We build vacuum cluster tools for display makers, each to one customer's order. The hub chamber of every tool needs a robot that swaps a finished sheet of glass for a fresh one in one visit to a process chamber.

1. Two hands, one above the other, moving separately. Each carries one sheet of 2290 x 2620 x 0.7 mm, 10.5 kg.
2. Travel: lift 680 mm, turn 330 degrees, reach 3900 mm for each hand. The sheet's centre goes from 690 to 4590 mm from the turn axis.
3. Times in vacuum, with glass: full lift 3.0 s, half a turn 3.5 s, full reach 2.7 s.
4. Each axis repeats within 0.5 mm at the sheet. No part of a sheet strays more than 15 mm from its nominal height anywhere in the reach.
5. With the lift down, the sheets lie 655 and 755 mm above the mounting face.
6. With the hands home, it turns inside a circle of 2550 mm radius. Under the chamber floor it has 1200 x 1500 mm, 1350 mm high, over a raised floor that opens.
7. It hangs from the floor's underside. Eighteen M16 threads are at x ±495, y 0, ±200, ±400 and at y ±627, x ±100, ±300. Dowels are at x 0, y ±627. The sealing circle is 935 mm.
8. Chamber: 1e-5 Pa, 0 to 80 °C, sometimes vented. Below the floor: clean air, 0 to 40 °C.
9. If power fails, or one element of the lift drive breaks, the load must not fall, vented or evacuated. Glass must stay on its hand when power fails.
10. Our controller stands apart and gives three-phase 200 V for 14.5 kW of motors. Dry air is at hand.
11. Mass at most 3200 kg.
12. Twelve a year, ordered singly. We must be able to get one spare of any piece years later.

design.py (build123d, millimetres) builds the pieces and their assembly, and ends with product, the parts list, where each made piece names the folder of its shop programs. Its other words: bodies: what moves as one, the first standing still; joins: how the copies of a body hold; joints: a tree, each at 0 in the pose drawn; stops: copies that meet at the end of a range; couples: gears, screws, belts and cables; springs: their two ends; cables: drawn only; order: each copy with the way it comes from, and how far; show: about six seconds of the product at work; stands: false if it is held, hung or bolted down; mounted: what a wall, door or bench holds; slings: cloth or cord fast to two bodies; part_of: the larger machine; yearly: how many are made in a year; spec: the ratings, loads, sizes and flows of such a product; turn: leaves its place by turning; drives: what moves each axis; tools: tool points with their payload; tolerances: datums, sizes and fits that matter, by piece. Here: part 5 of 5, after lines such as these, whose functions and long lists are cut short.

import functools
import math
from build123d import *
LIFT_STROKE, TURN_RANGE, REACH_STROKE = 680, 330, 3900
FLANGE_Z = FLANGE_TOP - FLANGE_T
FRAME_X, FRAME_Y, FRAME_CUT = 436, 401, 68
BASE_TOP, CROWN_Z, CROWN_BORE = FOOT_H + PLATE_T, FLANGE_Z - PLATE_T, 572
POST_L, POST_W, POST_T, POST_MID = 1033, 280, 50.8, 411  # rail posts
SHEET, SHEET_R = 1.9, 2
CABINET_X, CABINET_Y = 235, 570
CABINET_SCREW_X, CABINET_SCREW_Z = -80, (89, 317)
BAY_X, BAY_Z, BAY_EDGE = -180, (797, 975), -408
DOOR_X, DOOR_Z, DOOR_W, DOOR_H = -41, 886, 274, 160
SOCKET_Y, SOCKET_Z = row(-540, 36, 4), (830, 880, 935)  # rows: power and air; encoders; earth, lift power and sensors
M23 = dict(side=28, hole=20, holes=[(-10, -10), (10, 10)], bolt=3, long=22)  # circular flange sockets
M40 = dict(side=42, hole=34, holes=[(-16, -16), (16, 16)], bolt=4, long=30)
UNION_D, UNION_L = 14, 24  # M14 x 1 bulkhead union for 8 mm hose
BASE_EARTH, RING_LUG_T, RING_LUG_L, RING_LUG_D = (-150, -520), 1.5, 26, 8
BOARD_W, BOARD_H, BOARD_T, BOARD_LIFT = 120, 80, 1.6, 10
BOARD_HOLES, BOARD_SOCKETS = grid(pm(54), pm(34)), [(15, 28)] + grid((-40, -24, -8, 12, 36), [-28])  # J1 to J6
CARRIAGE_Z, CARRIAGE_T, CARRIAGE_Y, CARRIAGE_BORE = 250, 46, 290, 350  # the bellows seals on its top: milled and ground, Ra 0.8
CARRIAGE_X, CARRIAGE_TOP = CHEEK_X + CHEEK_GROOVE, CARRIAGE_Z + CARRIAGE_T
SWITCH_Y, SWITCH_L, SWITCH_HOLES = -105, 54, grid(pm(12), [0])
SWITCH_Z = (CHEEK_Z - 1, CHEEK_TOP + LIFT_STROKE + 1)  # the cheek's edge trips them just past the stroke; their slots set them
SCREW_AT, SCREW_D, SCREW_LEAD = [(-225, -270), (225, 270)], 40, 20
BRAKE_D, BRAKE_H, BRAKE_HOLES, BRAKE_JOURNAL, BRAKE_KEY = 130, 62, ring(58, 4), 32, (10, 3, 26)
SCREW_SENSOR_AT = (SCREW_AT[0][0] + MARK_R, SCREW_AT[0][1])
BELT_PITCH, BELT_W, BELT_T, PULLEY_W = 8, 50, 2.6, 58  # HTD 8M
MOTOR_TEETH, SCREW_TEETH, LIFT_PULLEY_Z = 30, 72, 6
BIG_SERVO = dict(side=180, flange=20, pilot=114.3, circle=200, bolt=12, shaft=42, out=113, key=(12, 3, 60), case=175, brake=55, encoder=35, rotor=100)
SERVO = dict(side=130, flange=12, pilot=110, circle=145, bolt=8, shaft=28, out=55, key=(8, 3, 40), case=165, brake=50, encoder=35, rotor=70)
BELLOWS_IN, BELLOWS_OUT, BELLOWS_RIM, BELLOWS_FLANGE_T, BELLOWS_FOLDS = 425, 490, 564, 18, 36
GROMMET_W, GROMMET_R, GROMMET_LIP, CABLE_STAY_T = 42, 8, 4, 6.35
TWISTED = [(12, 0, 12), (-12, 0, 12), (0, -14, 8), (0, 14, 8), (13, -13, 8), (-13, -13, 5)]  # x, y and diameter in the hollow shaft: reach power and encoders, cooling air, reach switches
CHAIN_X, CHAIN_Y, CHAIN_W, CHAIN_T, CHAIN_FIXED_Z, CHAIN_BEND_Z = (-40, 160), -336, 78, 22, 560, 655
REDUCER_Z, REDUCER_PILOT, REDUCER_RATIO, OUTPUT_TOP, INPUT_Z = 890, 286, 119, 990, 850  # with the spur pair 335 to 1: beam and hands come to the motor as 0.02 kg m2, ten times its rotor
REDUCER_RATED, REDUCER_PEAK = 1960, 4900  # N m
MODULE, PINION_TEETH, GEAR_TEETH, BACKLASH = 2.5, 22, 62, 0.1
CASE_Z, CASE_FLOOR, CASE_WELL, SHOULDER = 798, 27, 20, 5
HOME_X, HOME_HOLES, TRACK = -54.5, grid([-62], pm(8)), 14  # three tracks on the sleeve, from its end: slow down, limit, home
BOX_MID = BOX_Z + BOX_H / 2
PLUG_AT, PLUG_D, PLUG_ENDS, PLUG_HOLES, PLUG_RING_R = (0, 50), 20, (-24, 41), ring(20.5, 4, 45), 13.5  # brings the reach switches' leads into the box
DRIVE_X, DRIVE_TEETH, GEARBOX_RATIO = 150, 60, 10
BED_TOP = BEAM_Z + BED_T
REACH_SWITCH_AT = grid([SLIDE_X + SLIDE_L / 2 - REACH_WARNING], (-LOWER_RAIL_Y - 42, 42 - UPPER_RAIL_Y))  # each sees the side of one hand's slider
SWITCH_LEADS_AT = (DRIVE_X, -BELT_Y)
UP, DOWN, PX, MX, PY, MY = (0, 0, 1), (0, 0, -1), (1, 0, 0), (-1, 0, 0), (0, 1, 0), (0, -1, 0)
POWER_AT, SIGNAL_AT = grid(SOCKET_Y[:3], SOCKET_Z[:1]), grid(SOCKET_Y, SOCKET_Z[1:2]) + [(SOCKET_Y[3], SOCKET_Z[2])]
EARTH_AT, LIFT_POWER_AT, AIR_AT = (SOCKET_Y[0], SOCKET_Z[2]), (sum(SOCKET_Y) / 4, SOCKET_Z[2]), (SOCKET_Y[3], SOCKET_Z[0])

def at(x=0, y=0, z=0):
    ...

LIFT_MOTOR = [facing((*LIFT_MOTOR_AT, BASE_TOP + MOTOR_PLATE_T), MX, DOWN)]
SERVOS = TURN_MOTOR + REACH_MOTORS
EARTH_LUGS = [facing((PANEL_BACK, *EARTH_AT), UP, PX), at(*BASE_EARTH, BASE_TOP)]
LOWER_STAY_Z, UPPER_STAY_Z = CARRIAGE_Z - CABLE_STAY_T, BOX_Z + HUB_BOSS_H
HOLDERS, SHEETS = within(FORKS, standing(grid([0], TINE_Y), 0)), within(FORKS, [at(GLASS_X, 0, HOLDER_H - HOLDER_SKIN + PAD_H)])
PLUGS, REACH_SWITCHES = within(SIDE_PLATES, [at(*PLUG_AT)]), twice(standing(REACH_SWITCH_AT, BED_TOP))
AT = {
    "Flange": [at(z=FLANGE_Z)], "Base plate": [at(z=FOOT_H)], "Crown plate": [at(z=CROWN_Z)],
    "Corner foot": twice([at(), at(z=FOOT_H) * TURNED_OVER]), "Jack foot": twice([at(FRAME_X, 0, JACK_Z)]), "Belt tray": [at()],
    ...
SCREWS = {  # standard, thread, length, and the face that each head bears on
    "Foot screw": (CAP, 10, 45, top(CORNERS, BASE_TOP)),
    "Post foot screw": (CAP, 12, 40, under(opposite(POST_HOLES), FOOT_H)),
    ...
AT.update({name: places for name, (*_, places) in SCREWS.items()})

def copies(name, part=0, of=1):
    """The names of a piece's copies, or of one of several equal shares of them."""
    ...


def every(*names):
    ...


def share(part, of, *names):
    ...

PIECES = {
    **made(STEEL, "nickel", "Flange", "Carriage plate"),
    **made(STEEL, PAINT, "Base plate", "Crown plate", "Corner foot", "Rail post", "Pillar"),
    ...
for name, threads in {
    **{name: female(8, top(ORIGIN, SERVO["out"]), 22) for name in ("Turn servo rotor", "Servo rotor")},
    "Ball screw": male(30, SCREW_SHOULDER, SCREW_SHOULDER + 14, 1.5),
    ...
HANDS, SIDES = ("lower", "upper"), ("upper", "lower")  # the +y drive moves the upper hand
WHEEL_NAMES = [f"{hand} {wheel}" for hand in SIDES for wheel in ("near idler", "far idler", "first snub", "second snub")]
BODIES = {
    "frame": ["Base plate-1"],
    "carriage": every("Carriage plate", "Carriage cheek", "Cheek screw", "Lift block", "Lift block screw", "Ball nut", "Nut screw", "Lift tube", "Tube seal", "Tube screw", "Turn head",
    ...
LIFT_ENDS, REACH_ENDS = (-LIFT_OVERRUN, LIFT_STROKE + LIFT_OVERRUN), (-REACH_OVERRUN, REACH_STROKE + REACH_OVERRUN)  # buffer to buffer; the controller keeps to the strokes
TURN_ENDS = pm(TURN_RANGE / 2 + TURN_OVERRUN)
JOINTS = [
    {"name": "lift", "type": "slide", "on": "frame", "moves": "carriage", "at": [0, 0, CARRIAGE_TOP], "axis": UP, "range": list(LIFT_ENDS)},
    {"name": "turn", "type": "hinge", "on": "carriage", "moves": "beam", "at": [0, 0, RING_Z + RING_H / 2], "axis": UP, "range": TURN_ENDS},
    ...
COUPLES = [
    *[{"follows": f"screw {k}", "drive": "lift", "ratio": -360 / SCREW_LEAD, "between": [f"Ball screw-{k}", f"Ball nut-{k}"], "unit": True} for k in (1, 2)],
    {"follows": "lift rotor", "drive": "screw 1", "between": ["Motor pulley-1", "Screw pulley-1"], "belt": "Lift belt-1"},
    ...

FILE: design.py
JOINS = [
    # TIG fillets of 6, vacuum-tight, unbroken all round the outside. None lies on a face that is machined or that seals.
    *[[wall, plate, "weld"] for wall in copies("Box wall") for plate in ("Box floor-1", "Box roof-1")],
    *[[frame, plate, "weld"] for frame in copies("Box frame") for plate in every("Box floor", "Box roof", "Box wall")],
    ["Rating plate-1", "Right cover-2", "glue"], ["Side panel-1", "Cabinet-1", "glue"],
    ["Chamber seal-1", "Flange-1", "rests"],  # in its groove, until the flange is drawn up to the chamber
    *[[standoff, "Door-1", "press"] for standoff in copies("Standoff")],  # self-clinching, as are the door's nuts
    *[[name, ("Socket panel-1", "Cabinet-1")[k // 2], "press"] for k, name in enumerate(copies("Door nut"))],
    *[[pin, "Rail post-1", "press"] for pin in copies("Post dowel")],
    *[[pin, "Crown plate-1", "press"] for pin in copies("Crown dowel")],
    ["Hub dowel-1", "Turn shaft-1", "press"], ["Hub dowel-2", "Hub-1", "press"],
    *[[pin, "Box roof-1", "press"] for pin in copies("Bed dowel")],
    *[[pin, every("Lower slider", "Upper slider")[k // 2], "press"] for k, pin in enumerate(copies("Arm dowel"))],
    *[[pin, seat, "press"] for pin, seat in zip(copies("Crossbar dowel"), every("Lower riser", "Right bracket", "Left bracket"))],
    *[[f"Head inner ring-{k}", f"Ball screw-{k}", "press"] for k in (1, 2)],
    *[[f"Pulley bush-{k}", f"{gripped}-{k}", "clamp"] for k in (1, 2) for gripped in ("Ball screw", "Screw pulley")],
    ["Grommet-1", "Lower cable stay-1", "snap"], ["Grommet-2", "Upper cable stay-1", "snap"],
    *[["Cable chain-1", clip, "clamp"] for clip in copies("Chain clip")],
    ["Cable sleeve-1", "Clamp ring-1", "press"], ["Lip seal-1", "Gear case-1", "press"],
    *[[f"Roller outer ring-{k + 1}", f"Roller-{k // 2 + 1}", "press"] for k in range(16)],
    *[[f"Glass-{k + 1}", pad, "rests"] for k in (0, 1) for tine in range(4 * k, 4 * k + 4) for pad in copies("Pad", tine, 8)[2::9]],
]
# These are set and screwed together before their dowel holes are drilled and reamed; the crown is set by the ball screws, with the carriage up.
REAMED_TOGETHER = [["Base plate", "Rail post"], ["Crown plate", "Rail post"], ["Crown plate", "Flange"], ["Hub", "Turn shaft"], ["Box floor", "Hub"], ["Bed", "Box roof"],
                   ["Lower arm", "Lower slider"], ["Driven arm", "Upper slider"], ["Idle arm", "Upper slider"]]


# ---------------------------------------------------------------- order of assembly
def put(names, way, travel):
    return [{"put": every(names) if isinstance(names, str) else names, "from": list(way), "travel": travel}]


def drive_in(names, travel=None):
    """Screws, pins and studs go in along their own axes."""
    steps = {}
    for copy in every(names) if isinstance(names, str) else names:
        name, _, k = copy.rpartition("-")
        way = tuple(round(v, 6) + 0.0 for v in Plane(AT[name][int(k) - 1]).z_dir)
        steps.setdefault(way, {"put": [], "from": list(way), "travel": travel or SCREWS[name][2] + 3})["put"].append(copy)
    return list(steps.values())


def drive_in_from_side(names, aside, travel=None):
    """Screws that are brought in sideways, from where `aside` says for each place, and then driven."""
    steps = {}
    for copy in every(names) if isinstance(names, str) else names:
        name, _, k = copy.rpartition("-")
        place = AT[name][int(k) - 1]
        path = tuple(tuple(round(v, 3) + 0.0 for v in move) for move in (Plane(place).z_dir * (travel or SCREWS[name][2] + 3), aside(place.position)))
        steps.setdefault(path, {"put": [], "path": [list(move) for move in path]})["put"].append(copy)
    return list(steps.values())


def past_the_posts(p):
    return math.copysign(300, p.X) * (abs(p.X) > 200), math.copysign(600, p.Y), 0


def first(*names):
    return [{"put": list(names)}]


def laid_in(names, how="opened"):
    return [{"put": every(names) if isinstance(names, str) else names, "in_place": how}]


def group(name, steps, way, travel):
    return [{"group": name, "steps": steps}] + put([f"@{name}"], way, travel)


def reach_drive(k):
    out, back = (PY, MY) if k == 0 else (MY, PY)
    one = lambda *names: share(k, 2, *names)
    return group(f"{SIDES[k]} drive", first(*one("Side plate")) + put(one("Signal seal"), back, 10) + put(one("Signal feedthrough"), back, 50) + drive_in(one("Signal feedthrough screw"))
                 + put(one("Feedthrough seal"), back, 10) + put(one("Feedthrough housing", "Feedthrough shaft"), back, 100) + drive_in(one("Feedthrough screw"))
                 + put(one("Bell"), back, 90) + drive_in(one("Bell screw")) + put(one("Gearbox case", "Gearbox output", "Gearbox input"), back, 70)
                 + drive_in_from_side(one("Gearbox screw"), lambda p: (0, 0, math.copysign(150, p.Z - BOX_MID)))
                 + put(one("Servo case", "Servo rotor", "Servo brake", "Servo encoder"), back, 70) + drive_in(copies("Servo screw", k + 1, 3)) + put(one("Side seal"), back, 470), out, 470) + drive_in(one("Side plate screw")) \
        + put(one("Drive pulley"), out, 60) + drive_in(copies("End washer", k, 3), 20) + drive_in(copies("End screw", k, 3))


def roller(k):
    near, far = (MY, PY) if k < 4 else (PY, MY)
    rings = lambda j: [f"Roller inner ring-{2 * k + j}", f"Roller outer ring-{2 * k + j}"]
    return [{"group": WHEEL_NAMES[k], "steps": first(f"Roller-{k + 1}") + put(rings(1), near, 20) + put([f"Axle-{k + 1}"], far, 90) + put(rings(2), far, 40)}]


def fork(name, wheels, cheeks):
    """Rollers between two cheeks, lowered onto the bed."""
    inner, outer = sorted(cheeks, key=lambda copy: AT[copy.rpartition("-")[0]][int(copy.rpartition("-")[2]) - 1].position.Y)
    return [step for k in wheels for step in roller(k)] + group(name, first(inner) + [step for k in wheels for step in put([f"@{WHEEL_NAMES[k]}"], PY, 30)] + put([outer], PY, 30)
                                                               + drive_in([copy for k in wheels for copy in copies("Axle set screw", k, 8)], 30), UP, 150)


def slide(k):
    name = every("Lower slider", "Upper slider")[k]
    return group(name.lower(), first(name) + put(copies("Reach block", k, 4), DOWN, 20) + drive_in(copies("Reach block screw", k, 4)) + drive_in(copies("Arm dowel", k, 4), 20), PX, 520)


def grip(k, side):
    """A belt grip comes in from above, beside the belt, and is slid along under it."""
    return [{"put": [f"Belt grip-{k}"], "path": [[0, 0, -5], [-360, 0, 0], [0, 80 * side, 0], [0, 0, 300]]}]


def finger(k):
    one = lambda name: copies(name, k, 8)
    return group(f"tine {k + 1}", first(*one("Tine holder")) + put(one("Tine"), DOWN, 40) + drive_in(one("Tang screw")) + put(one("Rear stop"), UP, 20) + drive_in(one("Stop screw"))
                 + put(one("Tip stop"), MX, 20) + drive_in(one("Tip screw")) + drive_in(one("Pad"), 12), UP, 60)


ORDER = [
    *first("Base plate-1"), *put("Corner foot", DOWN, 20), *drive_in("Foot screw"),
    *[step for k, way in enumerate((MX, PX)) for step in group(f"post {k + 1}", first(f"Rail post-{k + 1}") + put(copies("Lift rail", k, 2), way, 20) + drive_in(copies("Lift rail screw", k, 2))
                                                               + (put("Limit switch", way, 20) + drive_in("Switch screw")) * (k == 0), UP, 20)],
    *drive_in("Post dowel", 45), *drive_in("Post foot screw"), *drive_in(copies("Lift buffer", 0, 2), 15),
    *put("Screw housing", UP, 20), *put(share(0, 2, "Thrust inner ring", "Thrust outer ring"), UP, 40), *put(share(1, 2, "Thrust inner ring", "Thrust outer ring"), UP, 25),
    *put("Housing cap", UP, 20), *drive_in("Housing screw"), *put("Screw sensor", UP, 40), *drive_in("Screw sensor screw"),
    *group("carriage", first("Carriage plate-1") + group("tube", first("Lift tube-1") + laid_in("Tube seal"), UP, 40) + drive_in("Tube screw")
           + put(["Bellows seal-1"], UP, 870) + put(every("Bellows", "Bellows flange"), UP, 870) + drive_in_from_side(copies("Bellows screw", 0, 2), lambda p: (0, math.copysign(400, p.Y), 0))
           + [step for k, way in enumerate((PX, MX)) for step in group(f"cheek {k + 1}", first(f"Carriage cheek-{k + 1}") + put(copies("Lift block", k, 2), way, 20)
                                                                       + drive_in(copies("Lift block screw", k, 2)), way, 20)]
           + drive_in("Cheek screw") + put(["Chain clip-1"], MY, 20) + drive_in(copies("Chain clip screw", 0, 2))
           + group("lower cable stay", first("Lower cable stay-1") + put(["Grommet-1"], UP, 15), DOWN, 15) + drive_in(copies("Cable stay screw", 0, 2)), UP, 1050),
    *put(share(0, 2, "Ball screw", "Ball nut"), UP, 1150), *put(share(1, 2, "Ball screw", "Ball nut"), UP, 1150), *drive_in("Nut screw"), *put("Nut spacer", DOWN, 100), *put("Lock nut", DOWN, 60),
    *put("Screw pulley", DOWN, 60), *put("Pulley bush", DOWN, 65), *put(["Bellows seal-2"], UP, 10),
    {"group": "lift motor", "steps": first(*every("Lift servo case", "Lift servo rotor", "Lift servo brake", "Lift servo encoder")) + put("Motor plate", DOWN, 120) + drive_in("Lift motor screw")
     + put("Motor pulley", DOWN, 80) + drive_in("Pulley set screw", 20)}, {"put": ["@lift motor"], "path": [[0, 0, 105], [0, -300, 0]]},
    *drive_in("Plate washer", 10), *drive_in("Motor plate screw"), *put(["Tension block-1"], UP, 20), *drive_in(copies("Tension block screw", 0, 3)), *laid_in("Lift belt", "wound"), *drive_in(copies("Jack screw", 0, 3)),
    *put("Pillar", UP, 20), *drive_in("Pillar foot screw"), *put("Belt tray", DOWN, 80), *drive_in("Tray screw"),
    *group("stay", first("Chain stay-1") + put(["Chain clip-2"], PY, 20) + drive_in(copies("Chain clip screw", 1, 2)), MY, 150), *drive_in("Chain stay screw"), *laid_in("Cable chain", "threaded"),
    *group("crown", first("Crown plate-1") + drive_in(copies("Lift buffer", 1, 2), 15) + drive_in("Crown dowel", 20)
           + put(share(0, 2, "Screw brake case", "Screw brake disc"), DOWN, 10) + put(share(1, 2, "Screw brake case", "Screw brake disc"), DOWN, 10) + drive_in("Brake screw"), UP, 110), *drive_in("Post head screw"), *drive_in("Pillar head screw"),
    *put(every("Head inner ring", "Head outer ring"), UP, 30),
    *put("Flange", UP, 40), *drive_in_from_side("Flange screw", past_the_posts, 130), *drive_in_from_side(copies("Bellows screw", 1, 2), past_the_posts, 130), *put("Chamber seal", UP, 15),
    *group("turn drive", first("Turn head-1") + laid_in("Head seal") + put("Housing seal", UP, 10)
           + group("sealed shaft", first("Turn seal housing-1", "Turn seal sleeve-1") + laid_in("Sleeve seal") + put("Turn shaft", DOWN, 180) + drive_in("Seal clamp screw") + laid_in("Shaft seal"), UP, 175)
           + put(every("Main outer ring", "Main inner ring"), DOWN, 40) + put("Reducer mount", DOWN, 20) + drive_in("Mount screw")
           + group("sleeve", first("Clamp ring-1") + put("Output shim", DOWN, 15) + put("Cable sleeve", DOWN, 30), DOWN, 50)
           + put(every("Reducer case", "Reducer output", "Reducer input"), DOWN, 245) + drive_in("Output screw") + laid_in("Reducer seal") + put("Centre gear", DOWN, 105) + drive_in("Gear screw")
           + group("turn motor", first("Gear case-1") + put("Lip seal", UP, 90) + drive_in("Grease nipple", 10) + drive_in("Drain plug", 15) + put("Motor seal", DOWN, 10)
                   + put(every("Turn servo case", "Turn servo rotor", "Turn servo brake", "Turn servo encoder"), DOWN, 65) + drive_in(copies("Servo screw", 0, 3))
                   + put("Turn pinion", UP, 95) + drive_in(["End washer-3"], 45) + drive_in(["End screw-3"]), DOWN, 145)
           # Reducer and seal are screwed to the head last, where the main bearing has put them.
           + drive_in("Reducer washer", 10) + drive_in("Reducer screw") + drive_in("Turn seal screw") + put("Home sensor", DOWN, 50) + drive_in("Home sensor screw"), UP, 660),
    *drive_in("Head screw"), *put("Turn stop", UP, 40), *drive_in("Turn stop screw"), *drive_in("Turn buffer", 12), *drive_in(["Hub dowel-1"], 20),
    *group("drive box", first("Box floor-1") + put("Box wall", UP, 20) + put("Box roof", UP, 20) + put(["Box frame-1"], PY, 20) + put(["Box frame-2"], MY, 20)
           + drive_in("Bed dowel", 20) + put("Lock lug", DOWN, 20) + drive_in("Lug screw") + put("Hub seal", DOWN, 10)
           + group("hub", first("Hub-1") + put("Turn dog", DOWN, 20) + drive_in("Dog screw") + drive_in(["Hub dowel-2"], 20), DOWN, 30) + drive_in("Box screw"), UP, 60),
    *drive_in("Hub screw"), *put("Upper cable stay", UP, 260), *drive_in(copies("Cable stay screw", 1, 2)), *put(["Grommet-2"], UP, 260), *reach_drive(0), *reach_drive(1),
    *group("lid", first("Box lid-1") + laid_in("Lid seal"), UP, 40), *drive_in("Lid screw"),
    *group("beam", first("Bed-1") + put(copies("Web shim", 0, 2), UP, 10) + put("Web", UP, 20) + group("second bed", first("Bed-2") + put(copies("Web shim", 1, 2), UP, 10), DOWN, 20)
           + drive_in("Web screw") + put("Reach rail", UP, 20) + drive_in("Reach rail screw"), UP, 40), *drive_in("Bed screw"),
    *fork("upper near fork", [0], ["Idler cheek-3", "Idler cheek-4"]), *fork("upper far fork", [1], ["Idler cheek-5", "Idler cheek-6"]), *fork("upper snub fork", [2, 3], ["Snub cheek-1", "Snub cheek-2"]),
    *fork("lower near fork", [4], ["Idler cheek-7", "Idler cheek-8"]), *fork("lower far fork", [5], ["Idler cheek-1", "Idler cheek-2"]), *fork("lower snub fork", [6, 7], ["Snub cheek-3", "Snub cheek-4"]),
    *drive_in("Fork washer", 10), *drive_in("Fork screw"), *put(copies("Tension block")[1:], UP, 20), *drive_in(copies("Tension block screw")[2:]), *drive_in(copies("Jack screw")[2:]), *laid_in("Reach belt", "wound"),
    *put("Reach switch", UP, 20), *drive_in("Reach switch screw"), *put(["Pulley guard-1"], PY, 130), *put(["Pulley guard-2"], MY, 130), *drive_in("Guard screw"),
    *slide(0), *slide(1), *slide(2), *slide(3),
    *put(every("Driven arm", "Idle arm"), UP, 30), *grip(2, 1), *drive_in("Grip screw"), *drive_in(copies("Arm screw", 1, 2)),
    *put("Belt hanger", UP, 30), *put("Lower arm", UP, 30), *grip(1, -1), *drive_in("Hanger screw"), *drive_in(copies("Arm screw", 0, 2)),
    *[step for k, way in enumerate((PX, MX)) for step in group(f"end {k + 1}", first(f"End plate-{k + 1}") + drive_in(copies("Reach buffer", k, 2), 15), way, 80)], *drive_in("End plate screw"),
    *put(copies("Side skin", 0, 2), PY, 100), *put(copies("Side skin", 1, 2), MY, 100), *drive_in("Skin screw", 45), *put(every("Rear roof", "Front roof"), UP, 80), *drive_in("Roof screw"),
    *put("Upper riser", UP, 20), *put("Wing", UP, 20), *drive_in("Wing screw"), *put(every("Right bracket", "Left bracket"), UP, 20), *drive_in("Bracket screw"),
    *put("Lower riser", UP, 20), *drive_in("Riser screw"), *drive_in("Crossbar dowel", 20),
    *group("lower crossbar", first("Lower crossbar-1") + put("Sensor target", MX, 10) + drive_in("Target screw"), UP, 30), *drive_in("Lower crossbar screw"),
    *put("Shield", UP, 10), *drive_in("Shield screw"), *put("Lower shim", UP, 30), *[step for k in range(4) for step in finger(k)], *drive_in(copies("Holder screw", 0, 2)), *put(["Glass-1"], UP, 20),
    *put("Upper crossbar", UP, 30), *drive_in("Upper crossbar screw"), *put("Upper shim", UP, 60),
    *[step for k in range(4, 8) for step in finger(k)], *drive_in(copies("Holder screw", 1, 2)), *put("Deck", UP, 10), *drive_in("Deck screw"), *drive_in("Deck edge screw"),
    *put(["Right cover-1", "Left cover-1"], PX, 210), *put(["Right cover-2", "Left cover-2"], MX, 210), *drive_in("Cover screw"), *put("Rating plate", MX, 10),
    *put(["Jack foot-1"], PX, 20), *put(["Jack foot-2"], MX, 20), *drive_in("Jack foot screw"), *put("Back cover", PY, 20), *put("Lock pin", PY, 10), *drive_in("Lock pin screw"),
    *put("Panel spacer", PX, 10), *put(["Earth lug-2"], UP, 10), *drive_in(["Earth screw-2"]),
    *group("sockets", first("Socket panel-1") + drive_in(copies("Door nut", 0, 2), 5) + put(every("Earth terminal"), MX, 30) + drive_in(["Earth screw-1"]) + put(["Earth lug-1"], PX, 15)
           + drive_in("Earth nut", 15) + put(every("Power socket", "Signal socket", "Lift socket"), MX, 40) + drive_in("Socket screw") + drive_in("Lift socket screw")
           + drive_in("Socket nut", 30) + drive_in("Air union", 30) + drive_in("Union nut", 30), PX, 20), *drive_in_from_side("Panel screw", lambda p: (0, -300, 0), 100),
    *group("cabinet", first("Cabinet-1") + drive_in(copies("Door nut", 1, 2), 5) + [{"put": ["Side panel-1"], "path": [[10, 0, 0], [0, 200, 0]]}] + put("Cable saddle", PY, 20)
           + drive_in(["Shelf screw-2"]), MY, 180), *drive_in("Cabinet screw"), *drive_in(["Shelf screw-1"]),
    *group("door", first("Door-1") + put("Standoff", MY, 15) + put("Knob plate", PY, 15) + drive_in("Knob plate screw") + put("Knob", MY, 10) + drive_in("Knob screw") + put("Sensor board", PY, 10) + drive_in("Board screw"), MY, 30),
    *drive_in("Door screw"), *put(["Glass-2"], UP, 20),
]


# ---------------------------------------------------------------- cables
def cable(d, finish, *legs):
    """Each leg is a body and the corners of the cable's run on it; corners are rounded to 3.2 diameters."""
    corners = [(body, Vector(p)) for body, *points in legs for p in points]
    ways = [(b - a).normalized() for (_, a), (_, b) in zip(corners, corners[1:])]
    points = [(*corners[0], ways[0])]
    for (body, here), before, after in zip(corners[1:], ways, ways[1:]):
        back = 3.2 * d * math.tan(math.radians(before.get_angle(after)) / 2)
        points += [(body, here - before * back, before), (body, here + after * back, after)] if back > 0.5 else [(body, here, after)]
    points.append((*corners[-1], ways[-1]))
    return {"d": d, "finish": finish, "through": [[body, [round(v, 2) for v in p], [round(v, 4) for v in way]] for body, p, way in points]}


def through_chain(lane, run, outward=0):
    moving, fixed = CHAIN_X
    radius, middle = (fixed - moving) / 2 + outward, (fixed + moving) / 2
    bow = [(middle + radius * math.cos(math.radians(a)), lane, CHAIN_BEND_Z + radius * math.sin(math.radians(a))) for a in range(0, 181, 15)]
    return [(fixed - 70, lane, run), (fixed + outward, lane, run), (fixed + outward, lane, CHAIN_FIXED_Z), *bow]


def plug(motor, size, power):
    """A motor's plug, and the corner in front of it."""
    x, z = (size["side"] / 2 + 22, 30 - size["case"]) if power else (70, -size["case"] - size["brake"] - size["encoder"] / 2)
    return [tuple((motor * at(x + ahead, 0, z)).position) for ahead in (40 if power else 32, 0)]


# Each cable's y in the chain, and its height before and after it: encoders, then power.
CHAIN_LANES = ([(-330, 478, 182), (-312, 502, 204), (-321, 490, 193)], [(-367, 434, 128), (-354, 449, 154), (-341, 464, 168)])


def axis_cable(k, power):
    """k: 0 turn, 1 upper reach, 2 lower reach, 3 lift."""
    d, finish = (12, "orange rubber") if power else (8, "green rubber")
    y, z, drop = SOCKET_Y[k], SOCKET_Z[not power], -116 if power else -92
    start = [(BAY_X + M23["long"], y, z), (drop, y, z)]
    if k == 3:
        end = plug(LIFT_MOTOR[0], BIG_SERVO, power)[1]
        if power:
            return cable(16, finish, ("frame", (BAY_X + M40["long"], *LIFT_POWER_AT), (-72, *LIFT_POWER_AT), (-72, -430, 700), (-100, -430, 430), (-100, *end[1:]), end))
        return cable(d, finish, ("frame", start[0], (-50, y, z), (-50, -410, 760), (-50, -410, 450), (-50, *end[1:]), end))
    lane, run, dip = CHAIN_LANES[power][k]
    column = ("frame", *start, (drop, y, run), *through_chain(lane, run))
    down = [(CHAIN_X[0], lane, CARRIAGE_TOP), (CHAIN_X[0], lane, dip)]
    ahead, end = plug(SERVOS[k], SERVO, power)
    if k == 0:
        return cable(d, finish, column, ("carriage", *down, (*ahead[:2], down[1][2]), ahead, end))
    x, y, _ = TWISTED[k - 1 if power else k + 1]
    return cable(d, finish, column, ("carriage", *down, (x, y, down[1][2]), (x, y, CARRIAGE_Z + GROMMET_LIP)), ("beam", (x, y, UPPER_STAY_Z - GROMMET_LIP), (x, y, BOX_MID), (x, end[1], BOX_MID), end))


BOARD_Y = -CABINET_Y - SHEET + BOARD_LIFT + BOARD_T
BOARD_PLUGS = [(DOOR_X - x, BOARD_Y, DOOR_Z + z) for x, z in BOARD_SOCKETS]


def from_board(k):
    x, y, z = BOARD_PLUGS[k]
    return [(x, y, z), (x, y + 40, z)]


def from_lug(k):
    return [tuple((EARTH_LUGS[k] * at(RING_LUG_L + ahead, 0, RING_LUG_D / 2 + 0.2)).position) for ahead in (0, 34)]


def switch_cable(k):
    x, z, lane = FRAME_X - POST_T - SWITCH_L / 2, SWITCH_Z[k], 196 + 10 * k
    start = from_board(k + 1)
    run = 700 - 20 * k
    return cable(5, "grey rubber", ("frame", *start, (*start[1][:2], run), (lane, -440, run), (lane, -345, run), (x - 30 * k, 10 * k - 320, run), (x - 30 * k, 10 * k - 320, z), (x, -200, z), (x, SWITCH_Y - 20, z)))


LAST_LANE = -303  # the air hose and two sensor cables lie one behind the other in it


def last_lane(run, outward, dip):
    """The corners on the frame, and those on the carriage."""
    return through_chain(LAST_LANE, run, outward), [(CHAIN_X[0] - outward, LAST_LANE, z) for z in (CARRIAGE_TOP, dip)]


def up_the_shaft(k, dip, top):
    x, y, _ = TWISTED[k]
    return [(x, y, dip), (x, y, CARRIAGE_Z + GROMMET_LIP)], [(x, y, UPPER_STAY_Z - GROMMET_LIP), (x, y, top)]


def plug_pin(k, end, across):
    """A lead's end at the air side (0) or the vacuum side (1) of a signal feedthrough, and the corner in front of it."""
    return [tuple((PLUGS[k] * at(across, 0, PLUG_ENDS[end] + ahead * (2 * end - 1))).position) for ahead in (25, 0)]


def turn_switch_cable():
    (fixed, moving), z = last_lane(514, 7, 228), CASE_Z - 1.5 * TRACK
    return cable(5, "grey rubber", ("frame", *from_board(4), (*from_board(4)[1][:2], 514), *fixed), ("carriage", *moving, (-100, 0, 228), (-100, 0, z), (HOME_X - 16, 0, z)))


def reach_switch_cable():
    (fixed, moving), (low, high) = last_lane(524, 1.8, 222), up_the_shaft(5, 222, BOX_MID + PLUG_AT[1])
    return cable(5, "grey rubber", ("frame", *from_board(5), (*from_board(5)[1][:2], 524), *fixed), ("carriage", *moving, *low), ("beam", *high, *plug_pin(0, 0, 4)))


def reach_switch_lead(k):
    """Along the bed, down through it inside the pulley guard, to the feedthrough on its side."""
    (x, y), side, z = REACH_SWITCH_AT[k % 2], (1, -1)[k // 2], BED_TOP + 2
    hole = (SWITCH_LEADS_AT[0], SWITCH_LEADS_AT[1] + (3, -3)[k % 2])
    run = [(x - 20, y, z + 6), (x - 45, y, z + 6), (x - 80, y, z), (hole[0] + 120, y, z), (hole[0] + 40, hole[1], z + 10), (*hole, z + 10), (*hole, BOX_MID + PLUG_AT[1])]
    pin = plug_pin(1 - k // 2, 1, (4, -4)[k % 2])
    run = [(side * u, side * v, w) for u, v, w in run]
    return cable(4, "white plastic", ("beam", *run, (pin[0][0], *run[-1][1:]), pin[1]))


def air_hose():
    (fixed, moving), (low, high) = last_lane(534, -4.8, 214), up_the_shaft(4, 214, BOX_MID - 45)
    return cable(8, "blue plastic", ("frame", (BAY_X + UNION_L, *AIR_AT), (-128, *AIR_AT), (-128, AIR_AT[0], 534), (0, -480, 534), *fixed), ("carriage", *moving, *low), ("beam", *high))


def screw_brake_cable(k):
    (x, y), end, floor = SCREW_AT[k], CROWN_Z - BRAKE_H + 14, BASE_TOP + 3
    lead = (LIFT_POWER_AT[0] + (-7, 7)[k], LIFT_POWER_AT[1] + 10)
    start = [(BAY_X + M40["long"], *lead), (-125, *lead), (-125, lead[0], end - 12 * k)]
    if k == 0:
        return cable(5, "orange rubber", ("frame", *start, (-140, -440, end), (-140, y, end), (x + BRAKE_D / 2, y, end)))
    return cable(5, "orange rubber", ("frame", *start, (216, -425, end - 12), (216, -425, floor), (216, 150, floor), (340, 215, floor), (340, 215, end), (340, y, end), (x + BRAKE_D / 2, y, end)))


def screw_sensor_cable():
    x, y = SCREW_SENSOR_AT
    return cable(5, "grey rubber", ("frame", *from_board(3), (*from_board(3)[1][:2], 410), (x, -410, 410), (x, -410, BASE_TOP + 50), (x, y, BASE_TOP + 50), (x, y, BASE_TOP + 18)))


# Supply. The controller stands in its own cabinet (three-phase 200 V, 35 A) with four servo amplifiers, the braking resistor and a 24 V 10 A supply; its leads end at the sockets.
# Its two-channel stop circuit ramps the axes down, then drops the amplifiers' contactor and the brake outputs. A hand is slowed with 780 N at most, by ramp or by brake: 0.48 g, and the glass stays put.
# The turn's brake alone stops the beam sooner than its ramp does, so a loss of power doesn't throw it against its stop.
#   200 V, lift amplifier, 37 A rated: Lift socket-1, 4 x 6 mm2 and a 24 V 1.5 A brake pair, to the lift servo.
#   24 V 2.5 A, a second brake output: the last two poles of Lift socket-1, to both screw brakes. They shut with the motor's brake, and at once if the screw sensor's count leaves the motor's by two holes (3.3 of lift).
#   200 V, turn, upper and lower amplifiers, 18 A rated: Power socket-1 to 3, 4 x 2.5 mm2, a 24 V 0.8 A brake pair and a thermistor pair each, through the chain, the last two on through the hollow shaft.
#   5 V 0.3 A from each amplifier: Signal socket-1 to 4, to the four absolute encoders, along the same ways. The lift servo's thermal protector has two cores of its encoder cable.
#   24 V 0.5 A: Signal socket-5 to the sensor board's J1; fused there; ten outputs go back by J1 to the stop circuit. J2 and J3: the lift's limit switches. J4: the screw sensor.
#     J5, through the chain: the turn's home, limit and slow-down tracks. J6, through chain, shaft and signal feedthroughs: the four reach switches, which also home the hands.
#     An axis that passes a slow-down switch faster than its ramp, or where its encoder doesn't expect it, is stopped before the end; so the turn meets its buffers only at creeping speed.
#   Earth: from the earth terminal, through its screw in the socket panel, 10 mm2 to a screw of its own in the base plate, both on bare metal; each motor's own earth runs in its power cable.
#   Cooling: 300 l/min of dry air from Air union-1 blows into the drive box, takes its 150 W with 25 K, and leaves by the hollow shaft, past the turn motor and out under the column.
CABLES = [
    *[axis_cable(k, power) for k in range(4) for power in (True, False)],
    cable(7, "grey rubber", ("frame", (BAY_X + M23["long"], *SIGNAL_AT[4]), (BOARD_PLUGS[0][0], SOCKET_Y[3], SOCKET_Z[2]), *from_board(0)[::-1])),
    switch_cable(0), switch_cable(1), screw_sensor_cable(), screw_brake_cable(0), screw_brake_cable(1), turn_switch_cable(), reach_switch_cable(), air_hose(),
    cable(5, "grey rubber", ("beam", plug_pin(0, 0, -4)[1], plug_pin(1, 0, 4)[1])),
    *[reach_switch_lead(k) for k in range(4)],
    cable(6, "#9bc53d rubber", ("frame", *from_lug(0), (-130, -522, from_lug(0)[1][2]), (-130, -522, 440), (CABINET_SCREW_X, -551, 350), (CABINET_SCREW_X, -551, 280), *from_lug(1)[::-1])),
]

LIFT_GAIN = 0.87 * SCREW_TEETH / MOTOR_TEETH * 2 * math.pi / (SCREW_LEAD / 1000)  # N for each N m of the motor, after losses
TURN_GAIN = 0.8 * REDUCER_RATIO * GEAR_TEETH / PINION_TEETH
REACH_GAIN = 0.9 * GEARBOX_RATIO * 2 * math.pi / (DRIVE_TEETH * BELT_PITCH / 1000)

product = {
    "name": "Vacuum glass substrate transfer robot with two sliding hands",
    "yearly": 12,
    "pieces": PIECES,
    "bodies": BODIES,
    "joins": JOINS,
    "joints": JOINTS,
    "couples": COUPLES,
    "tolerances": {"together": REAMED_TOGETHER},
    "stops": [
        *[{"joint": "lift", "at": end, "between": ["Carriage cheek-1", f"Lift buffer-{k}"]} for end, k in zip(LIFT_ENDS, (3, 7))],
        *[{"joint": "turn", "at": end, "between": ["Turn dog-1", f"Turn buffer-{k}"]} for end, k in zip(TURN_ENDS, (2, 1))],
        *[{"joint": "lower reach", "at": end, "between": ["Lower slider-1", f"Reach buffer-{k}"]} for end, k in zip(REACH_ENDS, (3, 6))],
        *[{"joint": "upper reach", "at": end, "between": ["Upper slider-1", f"Reach buffer-{k}"]} for end, k in zip(REACH_ENDS, (4, 5))],
    ],
    "springs": [{"copy": "Bellows-1", "from": ["carriage", [0, 0, CARRIAGE_TOP + BELLOWS_FLANGE_T]], "to": ["frame", [0, 0, FLANGE_Z - BELLOWS_FLANGE_T]]}],
    "slings": [["Cable chain-1", "frame", "carriage"]],
    "drives": [
        {"joint": "lift", "by": ["Lift servo case-1", "Lift servo rotor-1"], "rated": round(35 * LIFT_GAIN, -2), "peak": round(87 * LIFT_GAIN, -2), "speed": 340, "brake": True},
        {"joint": "turn", "by": ["Turn servo case-1", "Turn servo rotor-1"], "rated": min(round(9.55 * TURN_GAIN, -1), REDUCER_RATED), "peak": min(round(28.6 * TURN_GAIN, -1), REDUCER_PEAK), "speed": 77, "brake": True},
        *[{"joint": f"{hand} reach", "by": [f"Servo case-{k + 1}", f"Servo rotor-{k + 1}"], "rated": round(9.55 * REACH_GAIN, -1), "peak": round(23 * REACH_GAIN, -1), "speed": 2200, "brake": True}
          for k, hand in enumerate(SIDES)],
    ],
    "tools": [{"on": f"Tine-{4 * k + 2}", "at": list(sheet.position), "payload_kg": 10.5} for k, sheet in enumerate(SHEETS)],
    "cables": CABLES,
    "order": ORDER,
    "show": [
        {"move": {"lower reach": REACH_STROKE}, "seconds": 1.3},
        {"move": {"lift": 400}, "seconds": 0.7},
        {"move": {"lower reach": 0}, "seconds": 1.3},
        {"move": {"turn": 90, "lift": LIFT_STROKE}, "seconds": 1.2},
        {"move": {"upper reach": REACH_STROKE}, "seconds": 1.3},
        {"move": {"lift": 560}, "seconds": 0.4},
        {"move": {"upper reach": 0}, "seconds": 1.3},
    ],
    "stands": False,
    "mounted": ["Flange-1"],
    "part_of": "vacuum transfer chamber",
    "spec": {"grams": 2800000, "volts": 200, "watts": 14500},
}
